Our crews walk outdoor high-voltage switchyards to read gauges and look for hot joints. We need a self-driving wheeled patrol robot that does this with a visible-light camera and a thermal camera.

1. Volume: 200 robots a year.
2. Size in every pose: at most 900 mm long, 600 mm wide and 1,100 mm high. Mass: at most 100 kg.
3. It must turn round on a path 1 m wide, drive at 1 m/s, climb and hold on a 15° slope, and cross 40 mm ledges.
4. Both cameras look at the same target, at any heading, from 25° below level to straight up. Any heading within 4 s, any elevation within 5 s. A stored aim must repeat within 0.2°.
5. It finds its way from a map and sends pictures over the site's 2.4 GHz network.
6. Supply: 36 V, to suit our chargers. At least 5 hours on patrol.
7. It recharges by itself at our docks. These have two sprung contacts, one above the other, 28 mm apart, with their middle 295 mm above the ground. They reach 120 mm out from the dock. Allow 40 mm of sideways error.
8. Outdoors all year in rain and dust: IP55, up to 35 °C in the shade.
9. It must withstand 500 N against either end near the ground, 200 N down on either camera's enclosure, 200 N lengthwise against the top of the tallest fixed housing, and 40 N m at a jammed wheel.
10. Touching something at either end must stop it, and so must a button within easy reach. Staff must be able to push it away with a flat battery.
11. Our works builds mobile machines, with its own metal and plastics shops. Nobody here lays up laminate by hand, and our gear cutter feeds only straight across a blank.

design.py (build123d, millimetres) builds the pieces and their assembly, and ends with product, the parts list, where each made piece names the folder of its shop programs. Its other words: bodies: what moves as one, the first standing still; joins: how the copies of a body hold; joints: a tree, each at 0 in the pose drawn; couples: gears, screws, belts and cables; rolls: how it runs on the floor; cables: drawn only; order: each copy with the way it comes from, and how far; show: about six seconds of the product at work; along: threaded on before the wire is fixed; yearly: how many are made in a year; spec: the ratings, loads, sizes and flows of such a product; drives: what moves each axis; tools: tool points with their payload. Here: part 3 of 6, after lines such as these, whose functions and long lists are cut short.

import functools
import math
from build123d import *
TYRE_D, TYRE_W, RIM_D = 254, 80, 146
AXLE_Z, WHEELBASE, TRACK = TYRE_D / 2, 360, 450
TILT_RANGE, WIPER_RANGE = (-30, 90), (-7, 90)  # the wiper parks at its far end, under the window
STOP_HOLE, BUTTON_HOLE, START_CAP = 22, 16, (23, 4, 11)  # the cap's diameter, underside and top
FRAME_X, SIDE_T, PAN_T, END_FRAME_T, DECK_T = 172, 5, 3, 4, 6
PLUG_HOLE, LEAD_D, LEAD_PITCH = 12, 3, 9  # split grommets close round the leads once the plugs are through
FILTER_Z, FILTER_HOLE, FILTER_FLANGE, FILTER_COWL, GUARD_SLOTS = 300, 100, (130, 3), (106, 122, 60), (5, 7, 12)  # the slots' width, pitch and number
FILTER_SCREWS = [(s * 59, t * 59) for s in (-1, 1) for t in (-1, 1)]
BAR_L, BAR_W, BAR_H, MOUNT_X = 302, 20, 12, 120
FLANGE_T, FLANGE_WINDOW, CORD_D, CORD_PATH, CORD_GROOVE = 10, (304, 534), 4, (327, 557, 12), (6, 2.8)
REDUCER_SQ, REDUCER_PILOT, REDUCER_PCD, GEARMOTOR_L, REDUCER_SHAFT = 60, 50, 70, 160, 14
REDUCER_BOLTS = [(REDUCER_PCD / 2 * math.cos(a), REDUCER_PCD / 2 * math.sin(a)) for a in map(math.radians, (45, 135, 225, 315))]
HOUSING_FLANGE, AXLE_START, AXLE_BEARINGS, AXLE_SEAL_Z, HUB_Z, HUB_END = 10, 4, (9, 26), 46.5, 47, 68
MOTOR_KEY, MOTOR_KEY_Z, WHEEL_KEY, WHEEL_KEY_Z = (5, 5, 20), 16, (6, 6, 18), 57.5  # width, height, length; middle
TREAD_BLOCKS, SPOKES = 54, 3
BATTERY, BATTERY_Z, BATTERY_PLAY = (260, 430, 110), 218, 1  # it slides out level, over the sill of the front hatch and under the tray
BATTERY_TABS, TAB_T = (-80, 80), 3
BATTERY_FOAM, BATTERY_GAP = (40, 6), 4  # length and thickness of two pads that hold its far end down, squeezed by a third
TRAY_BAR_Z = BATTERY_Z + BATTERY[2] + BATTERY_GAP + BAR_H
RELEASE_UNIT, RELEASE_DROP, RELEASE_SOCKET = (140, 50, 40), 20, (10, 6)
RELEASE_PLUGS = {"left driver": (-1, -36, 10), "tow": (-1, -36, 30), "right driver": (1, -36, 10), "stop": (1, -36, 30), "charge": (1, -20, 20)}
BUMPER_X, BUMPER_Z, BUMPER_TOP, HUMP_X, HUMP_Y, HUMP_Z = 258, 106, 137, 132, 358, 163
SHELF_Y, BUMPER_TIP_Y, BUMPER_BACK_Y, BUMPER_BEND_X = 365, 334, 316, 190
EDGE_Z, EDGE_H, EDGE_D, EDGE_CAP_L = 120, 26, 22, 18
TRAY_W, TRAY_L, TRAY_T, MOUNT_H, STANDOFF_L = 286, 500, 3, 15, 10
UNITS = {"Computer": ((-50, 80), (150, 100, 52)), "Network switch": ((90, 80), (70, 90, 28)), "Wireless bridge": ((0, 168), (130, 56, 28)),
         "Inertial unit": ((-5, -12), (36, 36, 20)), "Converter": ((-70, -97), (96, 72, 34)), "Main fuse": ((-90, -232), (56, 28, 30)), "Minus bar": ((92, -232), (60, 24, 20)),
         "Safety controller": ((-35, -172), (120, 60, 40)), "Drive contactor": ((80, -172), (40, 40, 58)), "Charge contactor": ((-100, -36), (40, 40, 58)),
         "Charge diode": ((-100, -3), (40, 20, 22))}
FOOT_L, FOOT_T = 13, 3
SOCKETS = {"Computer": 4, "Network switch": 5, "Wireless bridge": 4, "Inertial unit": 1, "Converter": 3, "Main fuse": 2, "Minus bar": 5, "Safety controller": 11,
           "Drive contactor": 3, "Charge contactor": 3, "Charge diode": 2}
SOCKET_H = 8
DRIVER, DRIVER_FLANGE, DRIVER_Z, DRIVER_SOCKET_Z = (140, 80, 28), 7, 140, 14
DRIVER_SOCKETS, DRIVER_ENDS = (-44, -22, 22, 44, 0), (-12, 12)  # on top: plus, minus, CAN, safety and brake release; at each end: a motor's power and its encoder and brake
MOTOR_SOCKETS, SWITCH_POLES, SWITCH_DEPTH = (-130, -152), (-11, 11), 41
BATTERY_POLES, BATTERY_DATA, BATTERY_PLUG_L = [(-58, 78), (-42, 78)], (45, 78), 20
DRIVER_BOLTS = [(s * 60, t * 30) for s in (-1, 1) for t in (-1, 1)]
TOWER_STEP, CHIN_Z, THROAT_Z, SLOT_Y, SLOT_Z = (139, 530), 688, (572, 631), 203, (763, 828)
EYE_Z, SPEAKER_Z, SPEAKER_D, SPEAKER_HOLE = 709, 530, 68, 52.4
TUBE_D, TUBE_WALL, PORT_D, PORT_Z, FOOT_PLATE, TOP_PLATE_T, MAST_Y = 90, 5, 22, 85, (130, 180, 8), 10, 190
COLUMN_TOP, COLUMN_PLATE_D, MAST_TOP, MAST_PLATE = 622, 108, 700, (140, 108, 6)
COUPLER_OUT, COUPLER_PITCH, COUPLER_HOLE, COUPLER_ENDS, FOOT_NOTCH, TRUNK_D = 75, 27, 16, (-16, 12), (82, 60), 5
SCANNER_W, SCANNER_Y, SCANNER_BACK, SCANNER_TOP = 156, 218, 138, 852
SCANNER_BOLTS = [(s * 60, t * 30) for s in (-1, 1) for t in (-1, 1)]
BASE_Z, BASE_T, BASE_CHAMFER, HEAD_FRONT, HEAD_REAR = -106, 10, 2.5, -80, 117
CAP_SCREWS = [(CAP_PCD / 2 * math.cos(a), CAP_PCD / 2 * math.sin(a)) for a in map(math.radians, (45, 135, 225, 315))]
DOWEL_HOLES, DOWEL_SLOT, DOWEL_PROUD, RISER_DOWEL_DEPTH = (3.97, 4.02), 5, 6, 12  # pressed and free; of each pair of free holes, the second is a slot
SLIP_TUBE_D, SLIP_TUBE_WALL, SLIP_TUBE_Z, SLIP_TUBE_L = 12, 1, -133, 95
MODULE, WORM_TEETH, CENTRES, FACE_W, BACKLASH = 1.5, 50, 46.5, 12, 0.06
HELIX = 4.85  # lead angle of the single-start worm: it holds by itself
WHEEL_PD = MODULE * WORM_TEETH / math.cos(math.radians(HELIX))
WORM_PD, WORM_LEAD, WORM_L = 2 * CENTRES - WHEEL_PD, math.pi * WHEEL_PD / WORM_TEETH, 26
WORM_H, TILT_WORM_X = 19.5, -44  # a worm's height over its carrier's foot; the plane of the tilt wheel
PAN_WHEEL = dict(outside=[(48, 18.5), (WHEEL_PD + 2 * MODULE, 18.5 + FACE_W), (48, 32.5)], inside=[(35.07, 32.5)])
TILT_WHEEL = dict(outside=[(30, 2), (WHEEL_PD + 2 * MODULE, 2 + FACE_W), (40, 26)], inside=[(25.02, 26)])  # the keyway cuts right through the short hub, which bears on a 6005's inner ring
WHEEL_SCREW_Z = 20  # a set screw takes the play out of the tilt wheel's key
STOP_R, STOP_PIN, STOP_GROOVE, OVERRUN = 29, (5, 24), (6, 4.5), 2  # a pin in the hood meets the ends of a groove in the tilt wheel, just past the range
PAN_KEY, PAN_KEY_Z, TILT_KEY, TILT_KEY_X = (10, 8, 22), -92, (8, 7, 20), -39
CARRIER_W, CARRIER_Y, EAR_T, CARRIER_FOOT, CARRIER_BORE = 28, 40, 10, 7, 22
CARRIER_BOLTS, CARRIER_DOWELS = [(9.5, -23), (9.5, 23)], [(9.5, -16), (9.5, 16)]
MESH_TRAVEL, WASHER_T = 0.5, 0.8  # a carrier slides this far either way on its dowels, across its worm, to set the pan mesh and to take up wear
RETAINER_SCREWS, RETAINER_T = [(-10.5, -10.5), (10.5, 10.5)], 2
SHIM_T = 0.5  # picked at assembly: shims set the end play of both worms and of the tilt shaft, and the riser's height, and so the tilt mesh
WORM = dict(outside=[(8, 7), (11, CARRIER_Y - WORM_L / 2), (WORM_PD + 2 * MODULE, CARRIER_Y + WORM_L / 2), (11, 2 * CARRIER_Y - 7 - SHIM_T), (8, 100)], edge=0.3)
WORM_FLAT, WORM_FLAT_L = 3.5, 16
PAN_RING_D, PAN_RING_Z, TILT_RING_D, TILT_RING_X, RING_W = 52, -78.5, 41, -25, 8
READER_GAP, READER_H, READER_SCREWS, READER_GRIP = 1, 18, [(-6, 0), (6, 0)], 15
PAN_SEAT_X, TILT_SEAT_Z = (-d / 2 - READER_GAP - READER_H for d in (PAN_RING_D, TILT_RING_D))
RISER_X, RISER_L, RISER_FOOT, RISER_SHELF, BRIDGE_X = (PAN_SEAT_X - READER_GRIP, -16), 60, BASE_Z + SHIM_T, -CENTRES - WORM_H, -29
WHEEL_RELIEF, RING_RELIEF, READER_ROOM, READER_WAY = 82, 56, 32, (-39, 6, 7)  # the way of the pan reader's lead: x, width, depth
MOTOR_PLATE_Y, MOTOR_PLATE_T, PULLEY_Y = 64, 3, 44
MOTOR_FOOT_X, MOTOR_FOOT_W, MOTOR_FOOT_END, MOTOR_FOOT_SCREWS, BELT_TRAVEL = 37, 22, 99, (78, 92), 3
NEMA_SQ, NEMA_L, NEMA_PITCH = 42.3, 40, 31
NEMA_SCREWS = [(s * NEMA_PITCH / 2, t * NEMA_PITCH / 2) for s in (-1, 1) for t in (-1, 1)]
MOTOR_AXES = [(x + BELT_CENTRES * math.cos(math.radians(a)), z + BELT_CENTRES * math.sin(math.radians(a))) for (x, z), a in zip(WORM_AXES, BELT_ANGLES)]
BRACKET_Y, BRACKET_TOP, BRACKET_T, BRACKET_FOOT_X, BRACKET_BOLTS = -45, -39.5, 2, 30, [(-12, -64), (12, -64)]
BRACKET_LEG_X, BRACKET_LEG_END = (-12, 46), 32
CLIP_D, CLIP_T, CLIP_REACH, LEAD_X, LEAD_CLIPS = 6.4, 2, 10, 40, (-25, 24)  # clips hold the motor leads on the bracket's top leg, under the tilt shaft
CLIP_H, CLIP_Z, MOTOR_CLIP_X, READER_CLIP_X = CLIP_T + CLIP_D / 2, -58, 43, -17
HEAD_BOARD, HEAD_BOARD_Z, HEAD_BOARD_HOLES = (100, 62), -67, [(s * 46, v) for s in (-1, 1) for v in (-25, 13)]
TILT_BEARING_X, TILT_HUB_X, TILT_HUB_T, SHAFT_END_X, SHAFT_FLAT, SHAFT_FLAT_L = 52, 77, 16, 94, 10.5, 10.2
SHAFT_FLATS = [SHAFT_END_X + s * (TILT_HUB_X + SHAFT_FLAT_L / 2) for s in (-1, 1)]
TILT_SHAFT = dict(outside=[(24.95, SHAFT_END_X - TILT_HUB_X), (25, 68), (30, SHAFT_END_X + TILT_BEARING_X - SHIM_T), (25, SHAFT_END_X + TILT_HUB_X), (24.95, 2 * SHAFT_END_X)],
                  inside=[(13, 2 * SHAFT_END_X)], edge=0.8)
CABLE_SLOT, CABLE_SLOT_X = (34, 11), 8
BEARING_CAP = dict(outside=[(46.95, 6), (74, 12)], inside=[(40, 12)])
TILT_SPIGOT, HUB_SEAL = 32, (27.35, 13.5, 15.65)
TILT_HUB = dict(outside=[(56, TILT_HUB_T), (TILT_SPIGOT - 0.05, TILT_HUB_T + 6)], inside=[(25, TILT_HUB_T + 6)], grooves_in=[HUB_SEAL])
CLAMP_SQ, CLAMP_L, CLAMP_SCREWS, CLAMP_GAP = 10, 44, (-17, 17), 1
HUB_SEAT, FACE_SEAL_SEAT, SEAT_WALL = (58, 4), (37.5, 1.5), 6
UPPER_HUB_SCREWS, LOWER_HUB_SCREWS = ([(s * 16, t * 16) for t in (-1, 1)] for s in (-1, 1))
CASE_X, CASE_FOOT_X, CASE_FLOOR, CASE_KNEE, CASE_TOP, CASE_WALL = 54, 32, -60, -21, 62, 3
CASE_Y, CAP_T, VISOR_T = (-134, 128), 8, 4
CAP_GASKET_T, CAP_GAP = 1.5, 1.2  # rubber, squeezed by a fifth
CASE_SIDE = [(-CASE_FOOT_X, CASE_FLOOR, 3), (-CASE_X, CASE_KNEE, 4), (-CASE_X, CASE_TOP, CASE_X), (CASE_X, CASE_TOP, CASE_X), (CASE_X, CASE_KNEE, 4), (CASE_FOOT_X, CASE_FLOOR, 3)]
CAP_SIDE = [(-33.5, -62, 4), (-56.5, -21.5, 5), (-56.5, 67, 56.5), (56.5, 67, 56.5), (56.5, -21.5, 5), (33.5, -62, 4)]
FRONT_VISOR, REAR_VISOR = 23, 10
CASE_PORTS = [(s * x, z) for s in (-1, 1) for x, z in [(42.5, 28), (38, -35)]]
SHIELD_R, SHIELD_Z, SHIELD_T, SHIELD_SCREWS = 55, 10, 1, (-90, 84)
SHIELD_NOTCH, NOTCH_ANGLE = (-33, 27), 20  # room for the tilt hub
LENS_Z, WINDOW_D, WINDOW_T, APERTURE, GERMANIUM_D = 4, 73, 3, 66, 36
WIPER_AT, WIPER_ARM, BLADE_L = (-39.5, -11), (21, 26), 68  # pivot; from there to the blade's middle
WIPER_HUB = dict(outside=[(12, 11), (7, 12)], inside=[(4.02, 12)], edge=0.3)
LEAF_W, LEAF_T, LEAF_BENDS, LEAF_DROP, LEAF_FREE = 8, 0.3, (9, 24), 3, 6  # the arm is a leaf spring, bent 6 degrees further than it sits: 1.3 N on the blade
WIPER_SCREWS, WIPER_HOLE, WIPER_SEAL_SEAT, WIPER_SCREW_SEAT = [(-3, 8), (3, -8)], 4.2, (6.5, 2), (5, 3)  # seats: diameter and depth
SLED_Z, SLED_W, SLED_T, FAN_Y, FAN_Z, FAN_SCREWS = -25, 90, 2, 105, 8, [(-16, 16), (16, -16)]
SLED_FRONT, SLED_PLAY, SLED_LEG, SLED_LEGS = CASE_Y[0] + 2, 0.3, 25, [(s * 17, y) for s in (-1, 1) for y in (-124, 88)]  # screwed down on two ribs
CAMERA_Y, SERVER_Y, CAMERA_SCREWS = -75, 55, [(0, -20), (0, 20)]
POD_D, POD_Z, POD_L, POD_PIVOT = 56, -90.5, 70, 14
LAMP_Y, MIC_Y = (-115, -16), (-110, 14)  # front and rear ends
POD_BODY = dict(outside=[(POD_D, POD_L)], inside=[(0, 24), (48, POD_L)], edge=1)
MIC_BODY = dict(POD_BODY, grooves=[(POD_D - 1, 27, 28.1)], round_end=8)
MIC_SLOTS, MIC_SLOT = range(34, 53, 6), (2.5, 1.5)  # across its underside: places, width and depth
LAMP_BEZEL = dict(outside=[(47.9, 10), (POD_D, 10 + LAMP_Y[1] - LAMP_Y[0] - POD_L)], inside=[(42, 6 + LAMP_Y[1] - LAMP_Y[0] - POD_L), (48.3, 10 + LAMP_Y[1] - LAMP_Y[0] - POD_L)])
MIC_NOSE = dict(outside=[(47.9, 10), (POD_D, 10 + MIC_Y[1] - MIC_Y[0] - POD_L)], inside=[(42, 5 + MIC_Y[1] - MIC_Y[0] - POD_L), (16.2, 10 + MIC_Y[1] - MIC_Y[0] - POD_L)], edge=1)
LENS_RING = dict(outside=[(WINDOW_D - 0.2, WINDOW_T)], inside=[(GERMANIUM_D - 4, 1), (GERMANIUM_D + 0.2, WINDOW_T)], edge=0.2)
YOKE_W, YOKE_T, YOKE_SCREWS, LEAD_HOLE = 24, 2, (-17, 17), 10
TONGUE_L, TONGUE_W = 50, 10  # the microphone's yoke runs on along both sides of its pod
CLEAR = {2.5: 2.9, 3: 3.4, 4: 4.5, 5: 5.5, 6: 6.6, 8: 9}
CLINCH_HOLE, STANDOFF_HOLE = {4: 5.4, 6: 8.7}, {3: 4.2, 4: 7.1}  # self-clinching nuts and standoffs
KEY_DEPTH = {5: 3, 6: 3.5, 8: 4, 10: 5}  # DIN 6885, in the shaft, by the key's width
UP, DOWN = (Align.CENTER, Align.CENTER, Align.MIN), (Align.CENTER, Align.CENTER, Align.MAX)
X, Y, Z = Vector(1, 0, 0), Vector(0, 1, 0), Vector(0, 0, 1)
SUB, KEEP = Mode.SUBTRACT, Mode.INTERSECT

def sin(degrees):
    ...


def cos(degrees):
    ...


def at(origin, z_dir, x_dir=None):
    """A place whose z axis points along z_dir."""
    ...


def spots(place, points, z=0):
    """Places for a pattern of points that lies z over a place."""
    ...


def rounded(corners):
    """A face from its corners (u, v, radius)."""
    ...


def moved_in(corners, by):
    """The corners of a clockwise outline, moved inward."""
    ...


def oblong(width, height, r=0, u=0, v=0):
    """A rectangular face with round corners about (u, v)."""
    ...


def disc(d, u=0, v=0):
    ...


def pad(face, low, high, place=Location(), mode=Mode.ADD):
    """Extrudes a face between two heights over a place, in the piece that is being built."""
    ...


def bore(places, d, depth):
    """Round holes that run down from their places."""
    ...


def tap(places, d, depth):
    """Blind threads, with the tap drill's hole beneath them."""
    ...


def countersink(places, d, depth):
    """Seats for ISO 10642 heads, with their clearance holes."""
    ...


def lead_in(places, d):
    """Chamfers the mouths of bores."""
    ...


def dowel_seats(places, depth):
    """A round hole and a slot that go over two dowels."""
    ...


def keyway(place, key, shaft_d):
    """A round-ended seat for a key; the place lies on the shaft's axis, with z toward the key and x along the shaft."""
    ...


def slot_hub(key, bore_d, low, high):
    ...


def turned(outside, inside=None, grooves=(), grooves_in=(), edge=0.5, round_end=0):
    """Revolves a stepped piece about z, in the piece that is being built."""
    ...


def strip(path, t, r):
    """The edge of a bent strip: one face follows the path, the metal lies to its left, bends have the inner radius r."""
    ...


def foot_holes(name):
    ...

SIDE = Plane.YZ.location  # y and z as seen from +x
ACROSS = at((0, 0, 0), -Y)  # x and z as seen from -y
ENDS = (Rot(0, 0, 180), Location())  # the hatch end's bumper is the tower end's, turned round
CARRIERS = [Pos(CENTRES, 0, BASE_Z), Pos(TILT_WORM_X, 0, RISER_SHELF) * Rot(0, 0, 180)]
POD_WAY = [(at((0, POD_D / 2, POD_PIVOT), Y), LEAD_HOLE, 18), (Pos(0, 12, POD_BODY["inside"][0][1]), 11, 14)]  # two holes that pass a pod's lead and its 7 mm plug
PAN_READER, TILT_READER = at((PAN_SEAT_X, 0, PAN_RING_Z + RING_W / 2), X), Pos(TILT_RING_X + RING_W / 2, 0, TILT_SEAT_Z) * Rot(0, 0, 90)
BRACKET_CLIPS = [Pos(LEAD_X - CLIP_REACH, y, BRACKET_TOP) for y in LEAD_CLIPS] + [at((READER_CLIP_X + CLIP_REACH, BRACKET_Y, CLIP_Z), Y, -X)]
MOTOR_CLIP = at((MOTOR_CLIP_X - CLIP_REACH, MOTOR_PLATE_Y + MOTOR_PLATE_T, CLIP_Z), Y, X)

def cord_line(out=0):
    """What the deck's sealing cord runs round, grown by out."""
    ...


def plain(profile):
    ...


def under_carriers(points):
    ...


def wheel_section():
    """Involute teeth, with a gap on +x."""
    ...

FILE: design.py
def worm_wheel(profile, key):
    """The hob can't plunge a throat, so the teeth run straight across. Each wheel is run in against its polished worm to a line of contact, and the mesh is then set anew."""
    (_, low), (_, high), (_, length) = profile["outside"]
    twist = math.degrees(FACE_W / WHEEL_PD * sin(HELIX) / cos(HELIX))
    section = wheel_section()
    with BuildPart() as wheel:
        loft([Pos(0, 0, low) * Rot(0, 0, -twist) * section, Pos(0, 0, high) * Rot(0, 0, twist) * section], ruled=True)
        pad(disc(WHEEL_PD - 4 * MODULE), 0, length)
        add(plain(profile), mode=KEEP)
        slot_hub(key, profile["inside"][0][0], 0, length)
    return wheel.part


def make_pan_wheel():
    return worm_wheel(PAN_WHEEL, PAN_KEY)


def stop_groove():
    """The lenses look along the wheel's +x, so the pin lies a quarter turn behind the tilt."""
    first, last = TILT_RANGE[0] - 90 - OVERRUN, TILT_RANGE[1] - 90 + OVERRUN
    with BuildSketch() as groove:
        SlotArc(Edge.make_circle(STOP_R, start_angle=first, end_angle=last), STOP_GROOVE[0])
    return groove.face()


def wheel_screw():
    return at((0, TILT_WHEEL["outside"][2][0] / 2, WHEEL_SCREW_Z), Y)


def make_tilt_wheel():
    face = TILT_WHEEL["outside"][0][1]
    with BuildPart() as wheel:
        add(worm_wheel(TILT_WHEEL, TILT_KEY))
        pad(stop_groove(), face, face + STOP_GROOVE[1], mode=SUB)
        bore([wheel_screw()], 5, 12)
    return wheel.part


def worm_groove():
    """Root radius, and the groove's width there."""
    return WORM_PD / 2 - 1.25 * MODULE, round((WORM_LEAD + BACKLASH) / 2 - 2.5 * MODULE * sin(20) / cos(20), 2)


def make_worm():
    root, tip = worm_groove()
    depth = 2.25 * MODULE + 0.5
    mouth = tip + 2 * depth * sin(20) / cos(20)
    section = Face(Wire.make_polygon([(root, 0, -tip / 2), (root + depth, 0, -mouth / 2), (root + depth, 0, mouth / 2), (root, 0, tip / 2)]))
    one_turn = Solid.sweep(section, Edge.make_helix(WORM_LEAD, WORM_LEAD, root), is_frenet=True)
    length = WORM["outside"][-1][1]
    with BuildPart() as worm:
        turned(**WORM)
        for k in range(-4, 4):
            add(Pos(0, 0, CARRIER_Y + k * WORM_LEAD) * one_turn, mode=SUB)
        pad(oblong(4, 10, 0, WORM_FLAT + 2), length - WORM_FLAT_L, length, mode=SUB)  # a flat for the pulley's set screw
    return worm.part


def carrier_slots():
    """Places, length and width of the slots for dowels and screws."""
    return [([at((x, y, 0), -Z, X) for x, y in points], width + 2 * MESH_TRAVEL, width) for points, width in ((CARRIER_DOWELS, DOWEL_HOLES[1]), (CARRIER_BOLTS, CLEAR[4]))]


def make_worm_carrier():
    with BuildPart() as carrier:
        Box(CARRIER_W, 2 * CARRIER_Y, WORM_H + CARRIER_W / 2, align=UP)
        pad(oblong(CARRIER_W, 2 * (CARRIER_Y - EAR_T)), CARRIER_FOOT, 50, mode=SUB)
        pad(disc(CARRIER_BORE, 0, WORM_H), -CARRIER_Y, CARRIER_Y, ACROSS, SUB)
        for places, length, width in carrier_slots():
            for place in places:
                pad(oblong(length, width, width / 2), -CARRIER_FOOT, 0, place, SUB)
        for end in ENDS:
            lead_in([end * ACROSS * Pos(0, WORM_H, CARRIER_Y)], CARRIER_BORE)
            bore(spots(end * ACROSS * Pos(0, WORM_H), RETAINER_SCREWS, CARRIER_Y), 3, EAR_T)
    return carrier.part


def make_retainer():
    with BuildPart() as plate:
        pad(oblong(CARRIER_W, CARRIER_W, 3) - disc(17), 0, RETAINER_T)
        bore(spots(Location(), RETAINER_SCREWS, RETAINER_T), CLEAR[3], RETAINER_T)
    return plate.part


def riser_outline():
    return oblong(RISER_X[1] - RISER_X[0], RISER_L, 2, sum(RISER_X) / 2)


def riser_reliefs():
    """Outline and top of what is milled from below: for the pan wheel, and for its ring, nut and reader."""
    return [(disc(WHEEL_RELIEF), PAN_RING_Z - 1), (disc(RING_RELIEF) + oblong(30, READER_ROOM, 5.5, PAN_SEAT_X + 15), TILT_SEAT_Z - READER_GRIP)]


def riser_shelf():
    return oblong(50, RISER_L + 20, 8, BRIDGE_X - 25)


def riser_seats():
    return [place * at((0, 0, RISER_FOOT), -Z) for place in under_carriers(CARRIER_DOWELS)[2:]]


def make_riser():
    way_x, way_w, way_depth = READER_WAY
    with BuildPart() as riser:
        pad(riser_outline(), RISER_FOOT, TILT_SEAT_Z)
        pad(riser_shelf(), RISER_SHELF, TILT_SEAT_Z, mode=SUB)
        for outline, top in riser_reliefs():
            pad(outline, RISER_FOOT, top, mode=SUB)
        pad(oblong(way_w, RISER_L, 0, way_x, -RISER_L / 2), RISER_SHELF - way_depth, RISER_SHELF, mode=SUB)
        bore(spots(CARRIERS[1], CARRIER_BOLTS), CLEAR[4], RISER_SHELF - RISER_FOOT)
        bore(spots(CARRIERS[1], CARRIER_DOWELS), DOWEL_HOLES[0], RISER_DOWEL_DEPTH)
        dowel_seats(riser_seats(), DOWEL_PROUD + 2)
        bore(spots(PAN_READER, READER_SCREWS) + spots(TILT_READER, READER_SCREWS), CLEAR[3], READER_GRIP)
    return riser.part


def make_riser_shim():
    with BuildPart() as shim:
        pad(riser_outline() - [outline for outline, _ in riser_reliefs()], -SHIM_T, 0)
        bore(under_carriers(CARRIER_BOLTS + CARRIER_DOWELS), CLEAR[4], SHIM_T)
    return shim.part


def motor_plate_path():
    return [(MOTOR_PLATE_Y, MOTOR_AXES[0][1] + NEMA_SQ / 2), (MOTOR_PLATE_Y, BASE_Z), (MOTOR_FOOT_END, BASE_Z)]


def motor_plate(motor, side, outline):
    """A face for one stepper, with a foot beside it. The foot slides under its two screws to tighten the belt, and a driver reaches them from above."""
    with BuildPart() as plate:
        pad(strip(motor_plate_path(), MOTOR_PLATE_T, MOTOR_PLATE_T), side * MOTOR_FOOT_X - MOTOR_FOOT_W / 2, side * MOTOR_FOOT_X + MOTOR_FOOT_W / 2, SIDE)
        split(bisect_by=Plane.XY.offset(BASE_Z + 2 * MOTOR_PLATE_T), keep=Keep.BOTTOM)
        pad(rounded(outline), -MOTOR_PLATE_Y - MOTOR_PLATE_T, -MOTOR_PLATE_Y, ACROSS)
        face = at((motor[0], MOTOR_PLATE_Y, motor[1]), -Y)
        bore([face], 22.2, MOTOR_PLATE_T)
        bore(spots(face, NEMA_SCREWS), CLEAR[3], MOTOR_PLATE_T)
        for y in MOTOR_FOOT_SCREWS:
            pad(oblong(CLEAR[4] + 2 * BELT_TRAVEL, CLEAR[4], CLEAR[4] / 2, side * MOTOR_FOOT_X, y), BASE_Z, BASE_Z + MOTOR_PLATE_T, mode=SUB)
    return plate.part


def make_motor_plate():
    """For the pan motor, which lies under the tilt motor."""
    (x, z), half, bend = MOTOR_AXES[0], 20.5, BASE_Z + 2 * MOTOR_PLATE_T
    outer, inner = -MOTOR_FOOT_X - MOTOR_FOOT_W / 2, -MOTOR_FOOT_X + MOTOR_FOOT_W / 2
    return motor_plate((x, z), -1, [(outer, bend, 0), (outer, z + half, 8), (x + half, z + half, 3), (x + half, z - half, 3), (x - half, z - half, 3),
                                    (x - half, bend + 3, 1), (inner, bend + 3, 1), (inner, bend, 0)])


def make_tilt_motor_plate():
    """Its shoulder is cut away for the motor leads."""
    (x, z), half, bend = MOTOR_AXES[1], 20.5, BASE_Z + 2 * MOTOR_PLATE_T
    outer, inner = MOTOR_FOOT_X + MOTOR_FOOT_W / 2, MOTOR_FOOT_X - MOTOR_FOOT_W / 2
    with BuildPart() as plate:
        add(motor_plate((x, z), 1, [(inner, bend, 0), (inner, z - half - 8, 2), (inner - 8, z - half, 2), (x - half, z - half, 3), (x - half, z + half, 3), (x + half, z + half, 3), (outer, CLIP_Z + 4, 8), (outer, bend, 0)]))
        bore([MOTOR_CLIP], CLINCH_HOLE[4], MOTOR_PLATE_T)
    return plate.part

def bracket_path():
    return [(BRACKET_Y - 27, BASE_Z), (BRACKET_Y, BASE_Z), (BRACKET_Y, BRACKET_TOP - BRACKET_T), (BRACKET_LEG_END, BRACKET_TOP - BRACKET_T)]


def make_board_bracket():
    """Carries the head board, the leads' clips and the upper end of the slip ring's tube."""
    shoulder, (left, right) = BRACKET_TOP - 8, BRACKET_LEG_X
    with BuildPart() as bracket:
        pad(strip(bracket_path(), BRACKET_T, BRACKET_T), -HEAD_BOARD[0] / 2 - 2, HEAD_BOARD[0] / 2 + 2, SIDE)
        pad(rounded([(-60, shoulder, 0), (-60, 0, 0), (left, 0, 0), (left, shoulder, 2)]), -60, 60, ACROSS, SUB)
        pad(rounded([(right, shoulder, 2), (right, 0, 0), (60, 0, 0), (60, shoulder, 0)]), -60, 60, ACROSS, SUB)
        for s in (-1, 1):  # the hood's lugs come down beside the foot
            pad(oblong(60, 16, 2, s * (BRACKET_FOOT_X + 30), BASE_Z - 1), 0, 80, ACROSS, SUB)
        bore(spots(Location(), BRACKET_BOLTS, BASE_Z + BRACKET_T), CLEAR[4], BRACKET_T)
        bore(spots(ACROSS * Pos(0, HEAD_BOARD_Z), HEAD_BOARD_HOLES, BRACKET_T - BRACKET_Y), STANDOFF_HOLE[3], BRACKET_T)
        bore(BRACKET_CLIPS, CLINCH_HOLE[4], BRACKET_T)
        bore([Pos(0, 0, BRACKET_TOP)], SLIP_TUBE_D + 0.2, BRACKET_T)
    return bracket.part


def make_tilt_shaft():
    with BuildPart() as shaft:
        turned(**TILT_SHAFT)
        keyway(at((0, 0, SHAFT_END_X + TILT_KEY_X), X, Z), TILT_KEY, 25)
        pad(oblong(*CABLE_SLOT, CABLE_SLOT[1] / 2), 0, 20, at((0, 0, SHAFT_END_X + CABLE_SLOT_X), X, Z), SUB)
        for z in SHAFT_FLATS:  # sunk flats for the hubs' clamps
            pad(oblong(20, 4, 0, 0, SHAFT_FLAT + 2), z - SHAFT_FLAT_L / 2, z + SHAFT_FLAT_L / 2, mode=SUB)
    return shaft.part


def make_bearing_cap():
    with BuildPart() as cap:
        turned(**BEARING_CAP)
        countersink(spots(Location(), CAP_SCREWS, 12), 4, 6)
    return cap.part


def clamp_screws(x):
    return [at((x, y, SHAFT_FLAT_L / 2), X) for y in CLAMP_SCREWS]


def clamp_seat():
    """Outline and depth of what is milled from a hub for its clamp."""
    return oblong(40, 70, 8, SHAFT_FLAT - CLAMP_GAP + 20), SHAFT_FLAT_L + 0.3


def hub_screws():
    """The heads of the lower two lie in the floor of the clamp's seat."""
    return [[at((x, y, z), -Z) for x, y in points] for points, z in ((UPPER_HUB_SCREWS, 0), (LOWER_HUB_SCREWS, clamp_seat()[1]))]


def make_tilt_hub():
    outline, depth = clamp_seat()
    with BuildPart() as hub:
        turned(**TILT_HUB)
        pad(outline, 0, depth, mode=SUB)
        for places in hub_screws():
            countersink(places, 4, TILT_HUB_T)
        tap(clamp_screws(SHAFT_FLAT - CLAMP_GAP), 5, 10.5)
    return hub.part


def make_hub_clamp():
    """Lies on the shaft's flat; a gap to the hub is left when its screws are tight."""
    with BuildPart() as bar:
        Box(CLAMP_L, CLAMP_SQ, CLAMP_SQ, align=UP)
        bore([Pos(x, 0, CLAMP_SQ) for x in CLAMP_SCREWS], CLEAR[5], CLAMP_SQ)
    return bar.part


# ================================================================ camera housings
def case_section(side):
    """The extrusion, with screw ports, guides and ribs for the sled, a spine under the shield, and pads for hub and yoke."""
    room = rounded(moved_in(CASE_SIDE, CASE_WALL))
    for x, z in CASE_PORTS:
        room -= disc(9, x, z) + oblong(9, 6, 0, x + math.copysign(4.5, x), z)
    for s in (-1, 1):
        room -= oblong(12, 10, 1, s * 48, SLED_Z - 2.5)
        room += oblong(6, SLED_T + 2 * SLED_PLAY, 0, s * (SLED_W / 2 + SLED_PLAY - 3), SLED_Z - SLED_T / 2)
        room -= oblong(10, 8, 1, s * abs(SLED_LEGS[0][0]), SLED_Z - SLED_LEG - 4)
    room -= oblong(14, 54, 2, side * (CASE_X - HUB_SEAT[1] - SEAT_WALL + 7), 2)
    room -= oblong(48, 8, 2, 0, CASE_FLOOR + 2)
    room -= oblong(9, 8, 2, 0, CASE_TOP - 2)
    section = rounded(CASE_SIDE) + oblong(8, 6, 0, 0, spine_top() - 3) - room
    for x, z in CASE_PORTS:
        section -= disc(3.3, x, z)
    return section


def spine_top():
    return SHIELD_Z + math.sqrt(SHIELD_R ** 2 - 4 ** 2)


def case_holes(side, pod_y):
    """Places, diameter and depth of a housing's holes; side is the way from this housing to the head."""
    wall = at((side * (CASE_X - HUB_SEAT[1]), 0, 0), X * side, -Z)
    floor = at((0, pod_y[1] - POD_PIVOT, CASE_FLOOR), -Z)
    return {"ports": ([at((x, y, z), way) for y, way in zip(CASE_Y, (-Y, Y)) for x, z in CASE_PORTS], 4, 14), "spigot": ([wall], TILT_SPIGOT, SEAT_WALL), "lead": ([floor], LEAD_HOLE, 7),
            "sled": ([at((x, y, CASE_FLOOR), -Z) for x, y in SLED_LEGS], CLEAR[4], 11), "hub": (spots(wall, UPPER_HUB_SCREWS + LOWER_HUB_SCREWS), 4, SEAT_WALL),
            "yoke": ([floor * Pos(x, 0) for x in YOKE_SCREWS], 4, 11), "shield": ([Pos(0, y, spine_top()) for y in SHIELD_SCREWS], 3, 10)}


def camera_case(side, pod_y):
    holes = case_holes(side, pod_y)
    with BuildPart() as case:
        pad(case_section(side), -CASE_Y[1], -CASE_Y[0], ACROSS)
        for places, d, depth in holes.values():
            bore(places, d, depth)
        pad(disc(HUB_SEAT[0]), 0, HUB_SEAT[1], holes["spigot"][0][0], SUB)
        bore(holes["spigot"][0], *FACE_SEAL_SEAT)
        countersink(holes["sled"][0], 4, 1)
    return case.part


def make_zoom_case():
    return camera_case(1, LAMP_Y)


def make_thermal_case():
    return camera_case(-1, MIC_Y)


def make_sun_shield():
    with BuildPart() as shield:
        pad(disc(2 * (SHIELD_R + SHIELD_T)) - disc(2 * SHIELD_R) - oblong(200, 100, 0, 0, -50), 1 - CASE_Y[1], -1 - CASE_Y[0], ACROSS)
        pad(rounded([(0, 0, 0), (70 * cos(NOTCH_ANGLE), 70 * sin(NOTCH_ANGLE), 0), (70, 0, 0)]), -SHIELD_NOTCH[1], -SHIELD_NOTCH[0], ACROSS, SUB)
        bore([Pos(0, y, SHIELD_R + 2) for y in SHIELD_SCREWS], CLEAR[3], 4)
    return shield.part


def make_case_gasket():
    with BuildPart() as gasket:
        room = rounded(moved_in(CASE_SIDE, CASE_WALL + 1))
        for x, z in CASE_PORTS:
            room -= disc(10, x, z)
        pad(rounded(CASE_SIDE) - room, 0, CAP_GASKET_T)
        bore(spots(Location(), CASE_PORTS, CAP_GASKET_T), CLEAR[4], CAP_GASKET_T)
    return gasket.part


def cap_casting(visor, window):
    """A plate with a visor that grows from the lens's height to the top; the outer face looks along +z."""
    top = CAP_SIDE[2][1]
    with BuildPart() as shade:
        pad(rounded([(x, z, max(r, 2)) for x, z, r in moved_in(CAP_SIDE, VISOR_T)]), CAP_T, CAP_T + visor)
        fillet(shade.faces().sort_by(Axis.Z)[0].edges(), 1)
    with BuildPart() as casting:
        pad(rounded(CAP_SIDE), 0, CAP_T + visor)
        add(shade.part, mode=SUB)
        pad(rounded([(-70, CAP_T, 0), (-70, 50, 0), (top + 1, 50, 0), (top + 1, CAP_T + visor, 0), (-8, CAP_T, 0)]), -60, 60, SIDE, SUB)
        if window:
            bore([Pos(0, LENS_Z, CAP_T)], APERTURE, CAP_T)
            bore([Pos(0, LENS_Z, CAP_T)], WINDOW_D, WINDOW_T)
    return casting.part


def make_rear_cap():
    with BuildPart() as cap:
        add(cap_casting(REAR_VISOR, window=False))
        countersink(spots(Location(), CASE_PORTS, CAP_T), 4, CAP_T)
    return cap.part


def make_thermal_cap():
    with BuildPart() as cap:
        add(cap_casting(FRONT_VISOR, window=True))
        countersink(spots(Location(), CASE_PORTS, CAP_T), 4, CAP_T)
    return cap.part


def make_zoom_cap():
    with BuildPart() as cap:
        add(make_thermal_cap())
        bore([Pos(*WIPER_AT, CAP_T)], WIPER_HOLE, CAP_T)
        bore([at((*WIPER_AT, 0), -Z)], *WIPER_SEAL_SEAT)
        bore(spots(Pos(*WIPER_AT), WIPER_SCREWS, CAP_T), CLEAR[2.5], CAP_T)
        bore(spots(Pos(*WIPER_AT), WIPER_SCREWS, CAP_T), *WIPER_SCREW_SEAT)
    return cap.part


def make_lens_ring():
    return plain(LENS_RING)


def sled_path():
    return [(SLED_FRONT, SLED_Z - SLED_T), (FAN_Y + SLED_T, SLED_Z - SLED_T), (FAN_Y + SLED_T, FAN_Z + 22)]


def make_camera_sled():
    """Slides in between the housing's guides, clear of both caps, and is screwed down by four clinched legs."""
    root = FAN_Y - 8
    with BuildPart() as sled:
        pad(strip(sled_path(), SLED_T, SLED_T), -23, 23, SIDE)
        pad(oblong(SLED_W, root - SLED_FRONT, 0, 0, (root + SLED_FRONT) / 2), SLED_Z - SLED_T, SLED_Z)
        bore(spots(Location(), SLED_LEGS, SLED_Z), STANDOFF_HOLE[4], SLED_T)
        for y in (CAMERA_Y, SERVER_Y):
            bore(spots(Pos(0, y), CAMERA_SCREWS, SLED_Z), CLEAR[3], SLED_T)
        bore([at((0, FAN_Y, FAN_Z), -Y)], 36, SLED_T)
        bore(spots(at((0, FAN_Y, FAN_Z), -Y), FAN_SCREWS), CLEAR[3], SLED_T)
    return sled.part


def make_wiper_hub():
    with BuildPart() as hub:
        turned(**WIPER_HUB)
        bore([at((6, 0, 4), X)], 3, 6)
    return hub.part


def wiper_path():
    return [(-7, 0), (LEAF_BENDS[0], 0), (LEAF_BENDS[1], -LEAF_DROP), (math.hypot(*WIPER_ARM) + 5, -LEAF_DROP)]


def make_wiper_arm():
    """A leaf spring along x, welded to its hub; the blade is screwed to its far end."""
    reach = math.hypot(*WIPER_ARM)
    with BuildPart() as arm:
        pad(strip(wiper_path(), LEAF_T, 5 * LEAF_T), -7, 7, ACROSS)
        pad(disc(13) + oblong(reach + 4, LEAF_W, 3, reach / 2 + 2), -2 * LEAF_DROP, LEAF_DROP, mode=KEEP)
        bore([Pos(0, 0, LEAF_T)], 7.1, LEAF_T)
        bore([Pos(reach, 0, LEAF_T - LEAF_DROP)], CLEAR[3], LEAF_T)
    return arm.part


def yoke_path():
    x = POD_D / 2 + YOKE_T
    return [(x, POD_Z - CASE_FLOOR - 9), (x, 0), (-x, 0), (-x, POD_Z - CASE_FLOOR - 9)]


def make_pod_yoke():
    with BuildPart() as yoke:
        pad(strip(yoke_path(), YOKE_T, YOKE_T), -YOKE_W / 2, YOKE_W / 2, ACROSS)
        pad(oblong(YOKE_W, 60, YOKE_W / 2 - 3, 0, POD_Z - CASE_FLOOR + 21), -POD_D, POD_D, SIDE, KEEP)
        bore([Pos(x, 0) for x in YOKE_SCREWS], CLEAR[4], YOKE_T)
        bore([Location()], LEAD_HOLE, YOKE_T)
        pad(disc(CLEAR[5], 0, POD_Z - CASE_FLOOR), -POD_D, POD_D, SIDE, SUB)
    return yoke.part


def make_microphone_yoke():
    with BuildPart() as yoke:
        add(make_pod_yoke())
        for x in (POD_D / 2, -POD_D / 2 - YOKE_T):
            pad(oblong(TONGUE_L, TONGUE_W, TONGUE_W / 2 - 1, -TONGUE_L / 2 - CLEAR[5] / 2 - 1, POD_Z - CASE_FLOOR + 2), x, x + YOKE_T, SIDE)
    return yoke.part


def pod_screws(z):
    return [at((POD_D / 2 * s * sin(40), -POD_D / 2 * cos(40), z), (s * sin(40), -cos(40), 0), Z) for s in (-1, 1)]


def pod_body(profile):
    """Its closed end lies on z = 0; +y points to the housing."""
    with BuildPart() as pod:
        turned(**profile)
        tap([at((s * POD_D / 2, 0, POD_PIVOT), X * s) for s in (-1, 1)], 5, 10)
        for place, d, depth in POD_WAY:
            bore([place], d, depth)
            with Locations(place * Pos(0, 0, -depth)):
                Cone(0, d / 2, 0.3 * d, align=DOWN, mode=SUB)
        bore(pod_screws(POD_L - 5), CLEAR[3], 6)
    return pod.part


def make_pod_body():
    return pod_body(POD_BODY)


def make_microphone_body():
    width, depth = MIC_SLOT
    with BuildPart() as pod:
        add(pod_body(MIC_BODY))
        for z in MIC_SLOTS:
            pad(oblong(POD_D, 2 * depth, 0, 0, -POD_D / 2), z - width / 2, z + width / 2, mode=SUB)
    return pod.part


def pod_front(profile):
    with BuildPart() as front:
        turned(**profile)
        bore(pod_screws(5), 3, 9)
    return front.part


def make_lamp_bezel():
    return pod_front(LAMP_BEZEL)


def make_microphone_nose():
    return pod_front(MIC_NOSE)


# ================================================================ standard parts
HEX_KEY = {2.5: 2, 3: 2.5, 4: 3, 5: 4, 6: 5}  # ISO 4762; the other heads take the key of the size below
SMALL_KEY = {3: 2, 4: 2.5, 5: 3, 6: 4}


def hexagon(flats):
    return Face(Wire.make_polygon([Vector(flats / 2 / cos(30), 0).rotate(Axis.Z, 60 * k) for k in range(6)]))


@functools.cache
def cap_screw(d, length):
    head = {2.5: 4.5, 3: 5.5, 4: 7, 5: 8.5, 6: 10}[d]
    with BuildPart() as screw:
        Cylinder(head / 2, d, align=UP)
        Cylinder(d / 2, length, align=DOWN)
        pad(hexagon(HEX_KEY[d]), 0.45 * d, d, mode=SUB)
    return screw.part


@functools.cache
def button_screw(d, length):
    head, height = {3: 5.7, 4: 7.6, 5: 9.5, 6: 10.5}[d], 0.55 * d
    with BuildPart() as screw:
        Cone(head / 2, 0.45 * d, height, align=UP)
        Cylinder(d / 2, length, align=DOWN)
        pad(hexagon(SMALL_KEY[d]), 0.2 * d, height, mode=SUB)
    return screw.part


@functools.cache
def flat_screw(d, length):
    with BuildPart() as screw:
        Cone(d / 2, 1.12 * d, 0.62 * d, align=DOWN)
        Cylinder(d / 2, length, align=DOWN)
        pad(hexagon(SMALL_KEY[d]), -0.44 * d, 0, mode=SUB)
    return screw.part


@functools.cache
def set_screw(d, length):
    with BuildPart() as screw:
        Cylinder(d / 2, length, align=DOWN)
        pad(hexagon(d / 2), -d / 2, 0, mode=SUB)
    return screw.part


@functools.cache
def tapping_screw(d, length):
    with BuildPart() as screw:
        Cone(0.95 * d, 0.62 * d, 0.83 * d, align=UP)
        Cylinder(d / 2, length, align=DOWN)
        pad(oblong(d, 0.2 * d) + oblong(0.2 * d, d), 0.4 * d, d, mode=SUB)
    return screw.part


@functools.cache
def nut(d, flats, height):
    with BuildPart() as piece:
        pad(hexagon(flats) - disc(d), 0, height)
    return piece.part


@functools.cache
def lock_nut(d):
    """ISO 10511, with its nylon collar."""
    flats, body, height = {3: (5.5, 2.4, 4), 4: (7, 3.2, 5), 6: (10, 5.2, 7)}[d]
    with BuildPart() as piece:
        add(nut(d, flats, body))
        pad(disc(0.9 * flats) - disc(d), body, height)
    return piece.part


@functools.cache
def clinch_nut(d):
    body_d, height = {4: (7.9, 2), 6: (11, 4)}[d]
    with BuildPart() as piece:
        pad(disc(body_d) - disc(d), 0, height)
        pad(disc(CLINCH_HOLE[d]) - disc(d), -0.9, 0)
    return piece.part


def make_weld_stud():
    """ISO 13918 PT, M4 x 20."""
    with BuildPart() as stud:
        pad(disc(5.5), 0, 1)
        pad(disc(4), 1, 20)
    return stud.part


def make_ring_lug():
    """The wire leaves along +x."""
    with BuildPart() as lug:
        pad(disc(9.5) + oblong(8.1, 4.8, 0, 4.05) - disc(4.3), 0, 1)
        pad(disc(5.6, 0, 2.8) - disc(3.6, 0, 2.8), 7.5, 13.7, SIDE)
    return lug.part


def make_axle_nut():
    """DIN 6926 M12: a flange below the hexagon and a nylon collar above it."""
    with BuildPart() as piece:
        pad(disc(26), 0, 2)
        pad(hexagon(18), 0, 12)
        pad(disc(17), 12, 16)
        bore([Pos(0, 0, 16)], 12, 16)
    return piece.part


@functools.cache
def ring(outer, inner, low, high):
    with BuildPart() as piece:
        pad(disc(outer) - disc(inner) if inner else disc(outer), low, high)
    return piece.part


@functools.cache
def dowel(d, length):
    return plain(dict(outside=[(d, length)]))


@functools.cache
def parallel_key(key, shaft_d):
    """Placed like its keyway."""
    width, height, length = key
    floor = shaft_d / 2 - KEY_DEPTH[width]
    with BuildPart() as piece:
        pad(oblong(length, width, width / 2), floor, floor + height)
    return piece.part


def race_d(d, outer):
    return round(d + 0.32 * (outer - d), 1)


@functools.cache
def inner_ring(d, outer, width):
    return plain(dict(outside=[(race_d(d, outer), width)], inside=[(d, width)], edge=0.3))


@functools.cache
def outer_ring(d, outer, width):
    """With the balls and both shields."""
    with BuildPart() as race:
        turned([(outer, width)], [(outer - 0.3 * (outer - d), width)], edge=0.3)
        pad(disc(outer - 2) - disc(race_d(d, outer) + 0.1), 0.3, width - 0.3)
    return race.part


@functools.cache
def shaft_seal(d, outer, width):
    """The air side lies on z = 0."""
    r, rim = d / 2, outer / 2
    section = [(r, 0), (rim, 0), (rim, width), (rim - 1.2, width), (rim - 1.2, 1.4), (r + 1.8, 1.4), (r + 1.8, width - 1), (r, width - 1.5), (r, width - 2.5), (r + 0.7, 1.5), (r, 0.8)]
    with BuildPart() as seal:
        revolve(Face(Wire.make_polygon([(u, 0, v) for u, v in section])), Axis.Z)
    return seal.part


@functools.cache
def circlip(groove_d, thickness):
    with BuildPart() as clip:
        pad(disc(groove_d) - disc(groove_d - 8, 1.2) - oblong(groove_d, 9, 0, groove_d / 2), 0, thickness)
    return clip.part


@functools.cache
def o_ring(d, cord):
    with BuildPart() as seal:
        Torus((d + cord) / 2, cord / 2)
    return seal.part


def make_seal_lip():
    """The rubber of an M6 bonded seal stands proud of its steel ring until the joint is tightened."""
    with BuildPart() as lip:
        revolve(Face(Wire.make_polygon([(r, 0, z) for r, z in [(3.35, 0.3), (3.55, -0.15), (3.75, -0.15), (4.12, 0), (4.12, 1), (3.75, 1.15), (3.55, 1.15), (3.35, 0.7)]])), Axis.Z)
    return lip.part


def make_eye_bolt():
    with BuildPart() as bolt:
        Cylinder(3, 13, align=DOWN)
        Cone(8, 5.5, 7, align=UP)
        with Locations(at((0, 0, 17), Y)):
            Torus(11, 2.9)
    return bolt.part


# ================================================================ bought units
def make_gear_motor():
    """Reducer, motor, brake and encoder behind a square flange."""
    with BuildPart() as case:
        pad(oblong(REDUCER_SQ, REDUCER_SQ, 4), -15, 0)
        turned([(REDUCER_PILOT, 3)], edge=0.3)
        for d, low in ((REDUCER_SQ - 1, -56), (50, -143), (46, -GEARMOTOR_L)):
            pad(disc(d), low, 0)
        pad(oblong(57, 57, 12), -118, -60)
        for z in MOTOR_SOCKETS:
            pad(disc(12), 0, REDUCER_SQ / 2, at((0, 0, z), Y))
        bore([Pos(0, 0, 3)], REDUCER_SHAFT + 0.1, 23)
        bore(spots(Location(), REDUCER_BOLTS), 5, 12)
    return case.part


def make_gear_motor_shaft():
    with BuildPart() as shaft:
        pad(disc(REDUCER_SHAFT), -19.9, 30)
        keyway(at((0, 0, MOTOR_KEY_Z), X, Z), MOTOR_KEY, REDUCER_SHAFT)
    return shaft.part


def make_wheel():
    """Three curved spokes dish in from the rim to the hub. The tyre's middle lies on z = 0."""
    face, seat = 34, RIM_D / 2 - 9
    hub_low, hub_high = (FRAME_X + z - TRACK / 2 for z in (HUB_Z, HUB_END))
    with BuildLine() as spoke:
        ThreePointArc((8, 14), (40, 16), (62, -10))
        Line((62, -10), (58, -22))
        ThreePointArc((58, -22), (40, 4), (12, -9))
        Line((12, -9), (8, 14))
    dish = [(0, hub_high), (18, hub_high), (seat - 3, face - 1), (seat - 3, 50), (0, 50)]
    with BuildPart() as wheel:
        for k in range(SPOKES):
            pad(Rot(0, 0, k * 360 / SPOKES) * Face(spoke.wire()), hub_high - 6, face)
        revolve(Face(Wire.make_polygon([(r, 0, z) for r, z in dish])), Axis.Z, mode=SUB)
        revolve(Face(Wire.make_polygon([(r, 0, z) for r, z in [(22, 0), (22, hub_high - 6), (seat - 4, face - 8), (RIM_D, face - 8), (RIM_D, 0)]])), Axis.Z, mode=SUB)
        pad(disc(38), hub_low, hub_high)
        revolve(Plane.XZ * rounded([(seat - 3, face, 2), (RIM_D / 2, face, 3), (RIM_D / 2, 27, 0), (seat, 27, 0), (seat, -27, 0), (RIM_D / 2, -27, 0), (RIM_D / 2, -32, 2), (seat - 3, -32, 2)]), Axis.Z)
        bore([Pos(0, 0, hub_high)], 20, hub_high - hub_low)
        slot_hub(WHEEL_KEY, 20, hub_low, hub_high)
    return wheel.part


def make_tyre():
    seat, crown, side = RIM_D / 2 - 9, TYRE_D / 2, TYRE_W / 2
    half = [(seat, 27, 0), (seat + 10, 27, 0), (seat + 25, side + 3, 24), (crown - 4, side - 4, 17), (crown, 10, 40)]
    inner = [(seat, 21, 0), (seat + 12, 21, 6), (seat + 27, side - 4, 16), (crown - 11, side - 10, 12)]
    section = half + [(r, -z, k) for r, z, k in half[::-1]] + [(r, -z, k) for r, z, k in inner] + inner[::-1]
    with BuildPart() as tyre:
        revolve(Plane.XZ * rounded(section), Axis.Z)
        for z in (-9, 9):
            pad(disc(2 * TYRE_D) - disc(TYRE_D - 7), z - 1.5, z + 1.5, mode=SUB)
        with Locations(*[Rot(0, 0, (k + (s > 0) / 2) * 360 / TREAD_BLOCKS) * Pos(crown - 1, 0, s * 28) * Rot(0, -s * 28, 0) for k in range(TREAD_BLOCKS) for s in (-1, 1)]):
            Box(13, 4, 28, mode=SUB)
    return tyre.part


def edge_profile(proud):
    with BuildPart() as edge:
        pad(strip([(-BUMPER_X, BUMPER_TIP_Y), (-BUMPER_BEND_X, SHELF_Y), (BUMPER_BEND_X, SHELF_Y), (BUMPER_X, BUMPER_TIP_Y)], EDGE_D + proud, 150), EDGE_Z - EDGE_H / 2 - proud, EDGE_Z + EDGE_H / 2 + proud)
        nose = [f for f in edge.faces() if f.normal_at().Y > 0.7]
        fillet([e for f in nose for e in f.edges() if e.bounding_box().size.Z < 1], 11)
    return edge.part


def make_safety_edge():
    """With a moulded cap over each end."""
    along = Vector(BUMPER_X - BUMPER_BEND_X, BUMPER_TIP_Y - SHELF_Y).normalized()
    with BuildPart() as caps:
        add(edge_profile(1))
        split(bisect_by=Plane(Vector(BUMPER_X, BUMPER_TIP_Y) - along * EDGE_CAP_L, z_dir=along))
        mirror(about=Plane.YZ)
    with BuildPart() as edge:
        add([edge_profile(0), caps.part])
    return edge.part


def make_battery():
    """Its front has a handle, two tabs, a shrouded power socket and a data socket."""
    width, length, height = BATTERY
    front, screw_z = ACROSS * Pos(0, 0, length / 2), TRAY_BAR_Z - BAR_H / 2 - BATTERY_Z
    (plus, z), (minus, _) = BATTERY_POLES
    with BuildPart() as pack:
        pad(oblong(width, length, 8), 0, height)
        fillet(pack.faces().sort_by(Axis.Z)[-1].edges(), 4)
        pad(oblong(width + 2, length + 2, 9) - oblong(width - 2, length - 2, 7), height - 16, height - 14, mode=SUB)
        pad(oblong(140, 100, 16, 0, -length / 2) - oblong(116, 76, 6, 0, -length / 2), 36, 50)
        for x in BATTERY_TABS:
            pad(oblong(24, 48, 4, x, screw_z - 16) - disc(CLEAR[6], x, screw_z), 0, TAB_T, front)
        pad(oblong(36, 16, 3, (plus + minus) / 2, z) + disc(14, *BATTERY_DATA), 0, BATTERY_PLUG_L, front)
    return pack.part


def make_battery_foam():
    with BuildPart() as foam:
        pad(oblong(BATTERY_FOAM[0], BAR_W), -BATTERY_FOAM[1], 0)
    return foam.part


def make_release_unit():
    """Its tabs lie on z = 0."""
    width, height, depth = RELEASE_UNIT
    with BuildPart() as case:
        pad(oblong(width, height, 3, 0, -RELEASE_DROP), 0, depth)
        pad(oblong(2 * BATTERY_TABS[1] + 16, BAR_H, 3), 0, TAB_T)
        bore([Pos(x, 0, TAB_T) for x in BATTERY_TABS], CLEAR[5], TAB_T)
        for side, v, out in RELEASE_PLUGS.values():
            pad(disc(RELEASE_SOCKET[0]), 0, RELEASE_SOCKET[1], at((side * width / 2, v, out), X * side))
    return case.part


def make_outlet_filter():
    """A cowl that opens downward, on a flange with a finger guard and a seal of its own; the mat inside is left out."""
    (size, thickness), (width, height, depth), (slot, pitch, count) = FILTER_FLANGE, FILTER_COWL, GUARD_SLOTS
    with BuildPart() as cowl:
        pad(oblong(size, size, 6), 0, thickness)
        pad(oblong(width, height, 6), 0, depth)
        pad(oblong(width - 4, height + 4, 4, 0, -4), thickness, depth - 2, mode=SUB)
        for n in range(count):
            pad(disc(FILTER_HOLE - 8) & oblong(FILTER_HOLE, slot, 0, 0, (n - (count - 1) / 2) * pitch), 0, thickness, mode=SUB)
        bore(spots(Location(), FILTER_SCREWS, thickness), CLEAR[4], thickness)
    return cowl.part


def make_filter_fan():
    """The same cowl, with a fan on four struts."""
    with BuildPart() as fan:
        add(make_outlet_filter())
        pad(disc(FILTER_HOLE - 4) - disc(FILTER_HOLE - 8) + disc(36), 0, 25)
        with PolarLocations(32, 4, 45):
            Box(30, 4, 3, align=UP)
    return fan.part


def make_deck_cord():
    with BuildPart() as cord:
        path = cord_line().outer_wire()
        sweep(Plane(path @ 0, z_dir=path % 0) * disc(CORD_D), path)
    return cord.part


@functools.cache
def coupler():
    """Its flange seals on the deck, and each end takes an M12 plug."""
    low, high = COUPLER_ENDS
    with BuildPart() as body:
        pad(hexagon(20), 0, 4)
        pad(disc(COUPLER_HOLE), low, 0)
        pad(disc(12), 4, high)
    return body.part


def make_lead_clip():
    """Its leads run along y, and are pressed in from above."""
    with BuildPart() as clip:
        pad(oblong(CLIP_REACH + 7, 10, 2, CLIP_REACH / 2 - 1.5), 0, CLIP_T)
        pad(disc(CLIP_D + 2.4, CLIP_REACH, CLIP_H) - disc(CLIP_D, CLIP_REACH, CLIP_H) - oblong(1.8, CLIP_D, 0, CLIP_REACH, CLIP_H + CLIP_D / 2), -4, 4, ACROSS)
        bore([Pos(0, 0, CLIP_T)], CLEAR[4], CLIP_T)
    return clip.part


def make_main_switch():
    """Its neck passes through the side plate, whose outer face lies on z = 0."""
    with BuildPart() as switch:
        pad(disc(40), 10 - SWITCH_DEPTH, -SIDE_T)
        pad(disc(STOP_HOLE), -SIDE_T, 12)
        pad(disc(16), 12, 18)
        pad(oblong(20, 5, 2), 18, 36)
        for x in SWITCH_POLES:
            pad(disc(8, x), -SWITCH_DEPTH, 10 - SWITCH_DEPTH)
    return switch.part


def make_motor_driver():
    length, width, height = DRIVER
    with BuildPart() as driver:
        pad(oblong(length, width, 3), 0, DRIVER_FLANGE)
        pad(oblong(length - 30, width, 3), 0, height)
        for k in range(-4, 5):
            pad(oblong(5, width, 0, 11 * k), height - 6, height, mode=SUB)
        sockets = [oblong(14, 12, 0, u, width / 2) for u in DRIVER_SOCKETS] + [oblong(12, 14, 0, s * (length - 30) / 2, v) for s in (-1, 1) for v in DRIVER_ENDS]
        for face in sockets:
            pad(face, DRIVER_FLANGE, 2 * DRIVER_SOCKET_Z - DRIVER_FLANGE)
        bore(spots(Location(), DRIVER_BOLTS, DRIVER_FLANGE), CLEAR[4], DRIVER_FLANGE)
    return driver.part


def socket_spots(name):
    length, width, _ = UNITS[name][1]
    count = SOCKETS[name]
    if "contactor" in name:
        return [(-11, -4), (11, -4), (0, 13)]
    return [((k + 0.5) * (length - 6) / count - (length - 6) / 2, 0 if width < 40 else 10 - width / 2) for k in range(count)]


@functools.cache
def unit(name):
    """A cased unit on the tray, with its feet and sockets."""
    length, width, height = UNITS[name][1]
    with BuildPart() as case:
        pad(oblong(length, width, width / 2 if "contactor" in name else 3), 0, height)
        pad(oblong(length + 2 * FOOT_L, min(width, 24), 4), 0, FOOT_T)
        if name in ("Computer", "Converter"):  # cooling ribs
            for k in range(int((width - 28) / 8)):
                pad(oblong(length, 4.5, 0, 0, width / 2 - 6 - 8 * k), height - 10, height, mode=SUB)
        for u, v in socket_spots(name):
            pad(oblong(10, 9, 1, u, v), height, height + SOCKET_H)
        bore(spots(Location(), foot_holes(name), FOOT_T), CLEAR[4], FOOT_T)
    return case.part


def make_tray_mount():
    with BuildPart() as mount:
        Cylinder(7.5, MOUNT_H, align=UP)
        pad(disc(4), -10, MOUNT_H + 10)
    return mount.part

def make_scanner():
    """Its conical window looks out through the tower's slot."""
    back, middle = SCANNER_BACK - MAST_Y, SCANNER_Y - MAST_Y
    low, high = SLOT_Z[0] - 1 - MAST_TOP, SLOT_Z[1] + 1 - MAST_TOP
    plan = disc(SCANNER_W, 0, middle) + oblong(SCANNER_W, middle - back, 0, 0, (middle + back) / 2)
    with BuildPart() as scanner:
        pad(oblong(SCANNER_W, -2 * back, 4), 0, 30)
        pad(plan, 28, low)
        pad(oblong(SCANNER_W, 12 - back, 0, 0, (12 + back) / 2), low, high)
        with Locations((0, middle + 12, low)):
            Cone(60, 54, high - low, align=UP)
        pad(plan, high, SCANNER_TOP - MAST_TOP)
        for x in (-12, 12):
            pad(disc(14, x), -10, 0)
        bore([at((u, v, 0), -Z) for u, v in SCANNER_BOLTS], 5, 12)
    return scanner.part


@functools.cache
def probe(flange_d, flange_t, body_d, length):
    """A round sensor or speaker with a flange that sits on its panel."""
    with BuildPart() as sensor:
        pad(disc(flange_d), 0, flange_t)
        fillet(sensor.faces().sort_by(Axis.Z)[-1].edges(), min(flange_t / 2, 2))
        pad(disc(body_d), -length, 0)
    return sensor.part


@functools.cache
def ringed_probe(flange_d, flange_t, body_d, length, face_d):
    """Its transducer lies a little under the rim."""
    with BuildPart() as sensor:
        add(probe(flange_d, flange_t, body_d, length))
        bore([Pos(0, 0, flange_t)], face_d, 1)
    return sensor.part


def make_speaker():
    with BuildPart() as speaker:
        add(probe(SPEAKER_D - 12, 3, SPEAKER_HOLE - 1.6, 18))
        with Locations((0, 0, 3)):
            Cone(10, SPEAKER_D / 2 - 10, 5, align=DOWN, mode=SUB)
    return speaker.part


def make_speaker_bezel():
    with BuildPart() as bezel:
        add(probe(SPEAKER_D, 5, 10, 1))
        bore([Pos(0, 0, 5)], SPEAKER_D - 12, 7)
    return bezel.part


@functools.cache
def panel_button(hole, collar_d, collar_h, depth):
    with BuildPart() as body:
        pad(disc(collar_d), 0, collar_h)
        pad(disc(hole), -16, 0)
        pad(disc(hole - 3), -depth, 0)
    return body.part


def make_start_button():
    cap_d, low, high = START_CAP
    with BuildPart() as button:
        add(panel_button(BUTTON_HOLE, cap_d - 3, low, 32))
        pad(disc(cap_d), low, high)
        fillet(button.faces().sort_by(Axis.Z)[-1].edges(), 1.5)
    return button.part


@functools.cache
def grommet(hole, length):
    """Pushed in from the dry side, up to its collar."""
    with BuildPart() as sleeve:
        pad(disc(hole + 4), 0, 2)
        pad(disc(hole + 0.6), -length, 0)
        bore([Pos(0, 0, 2)], LEAD_D, length + 2)
    return sleeve.part
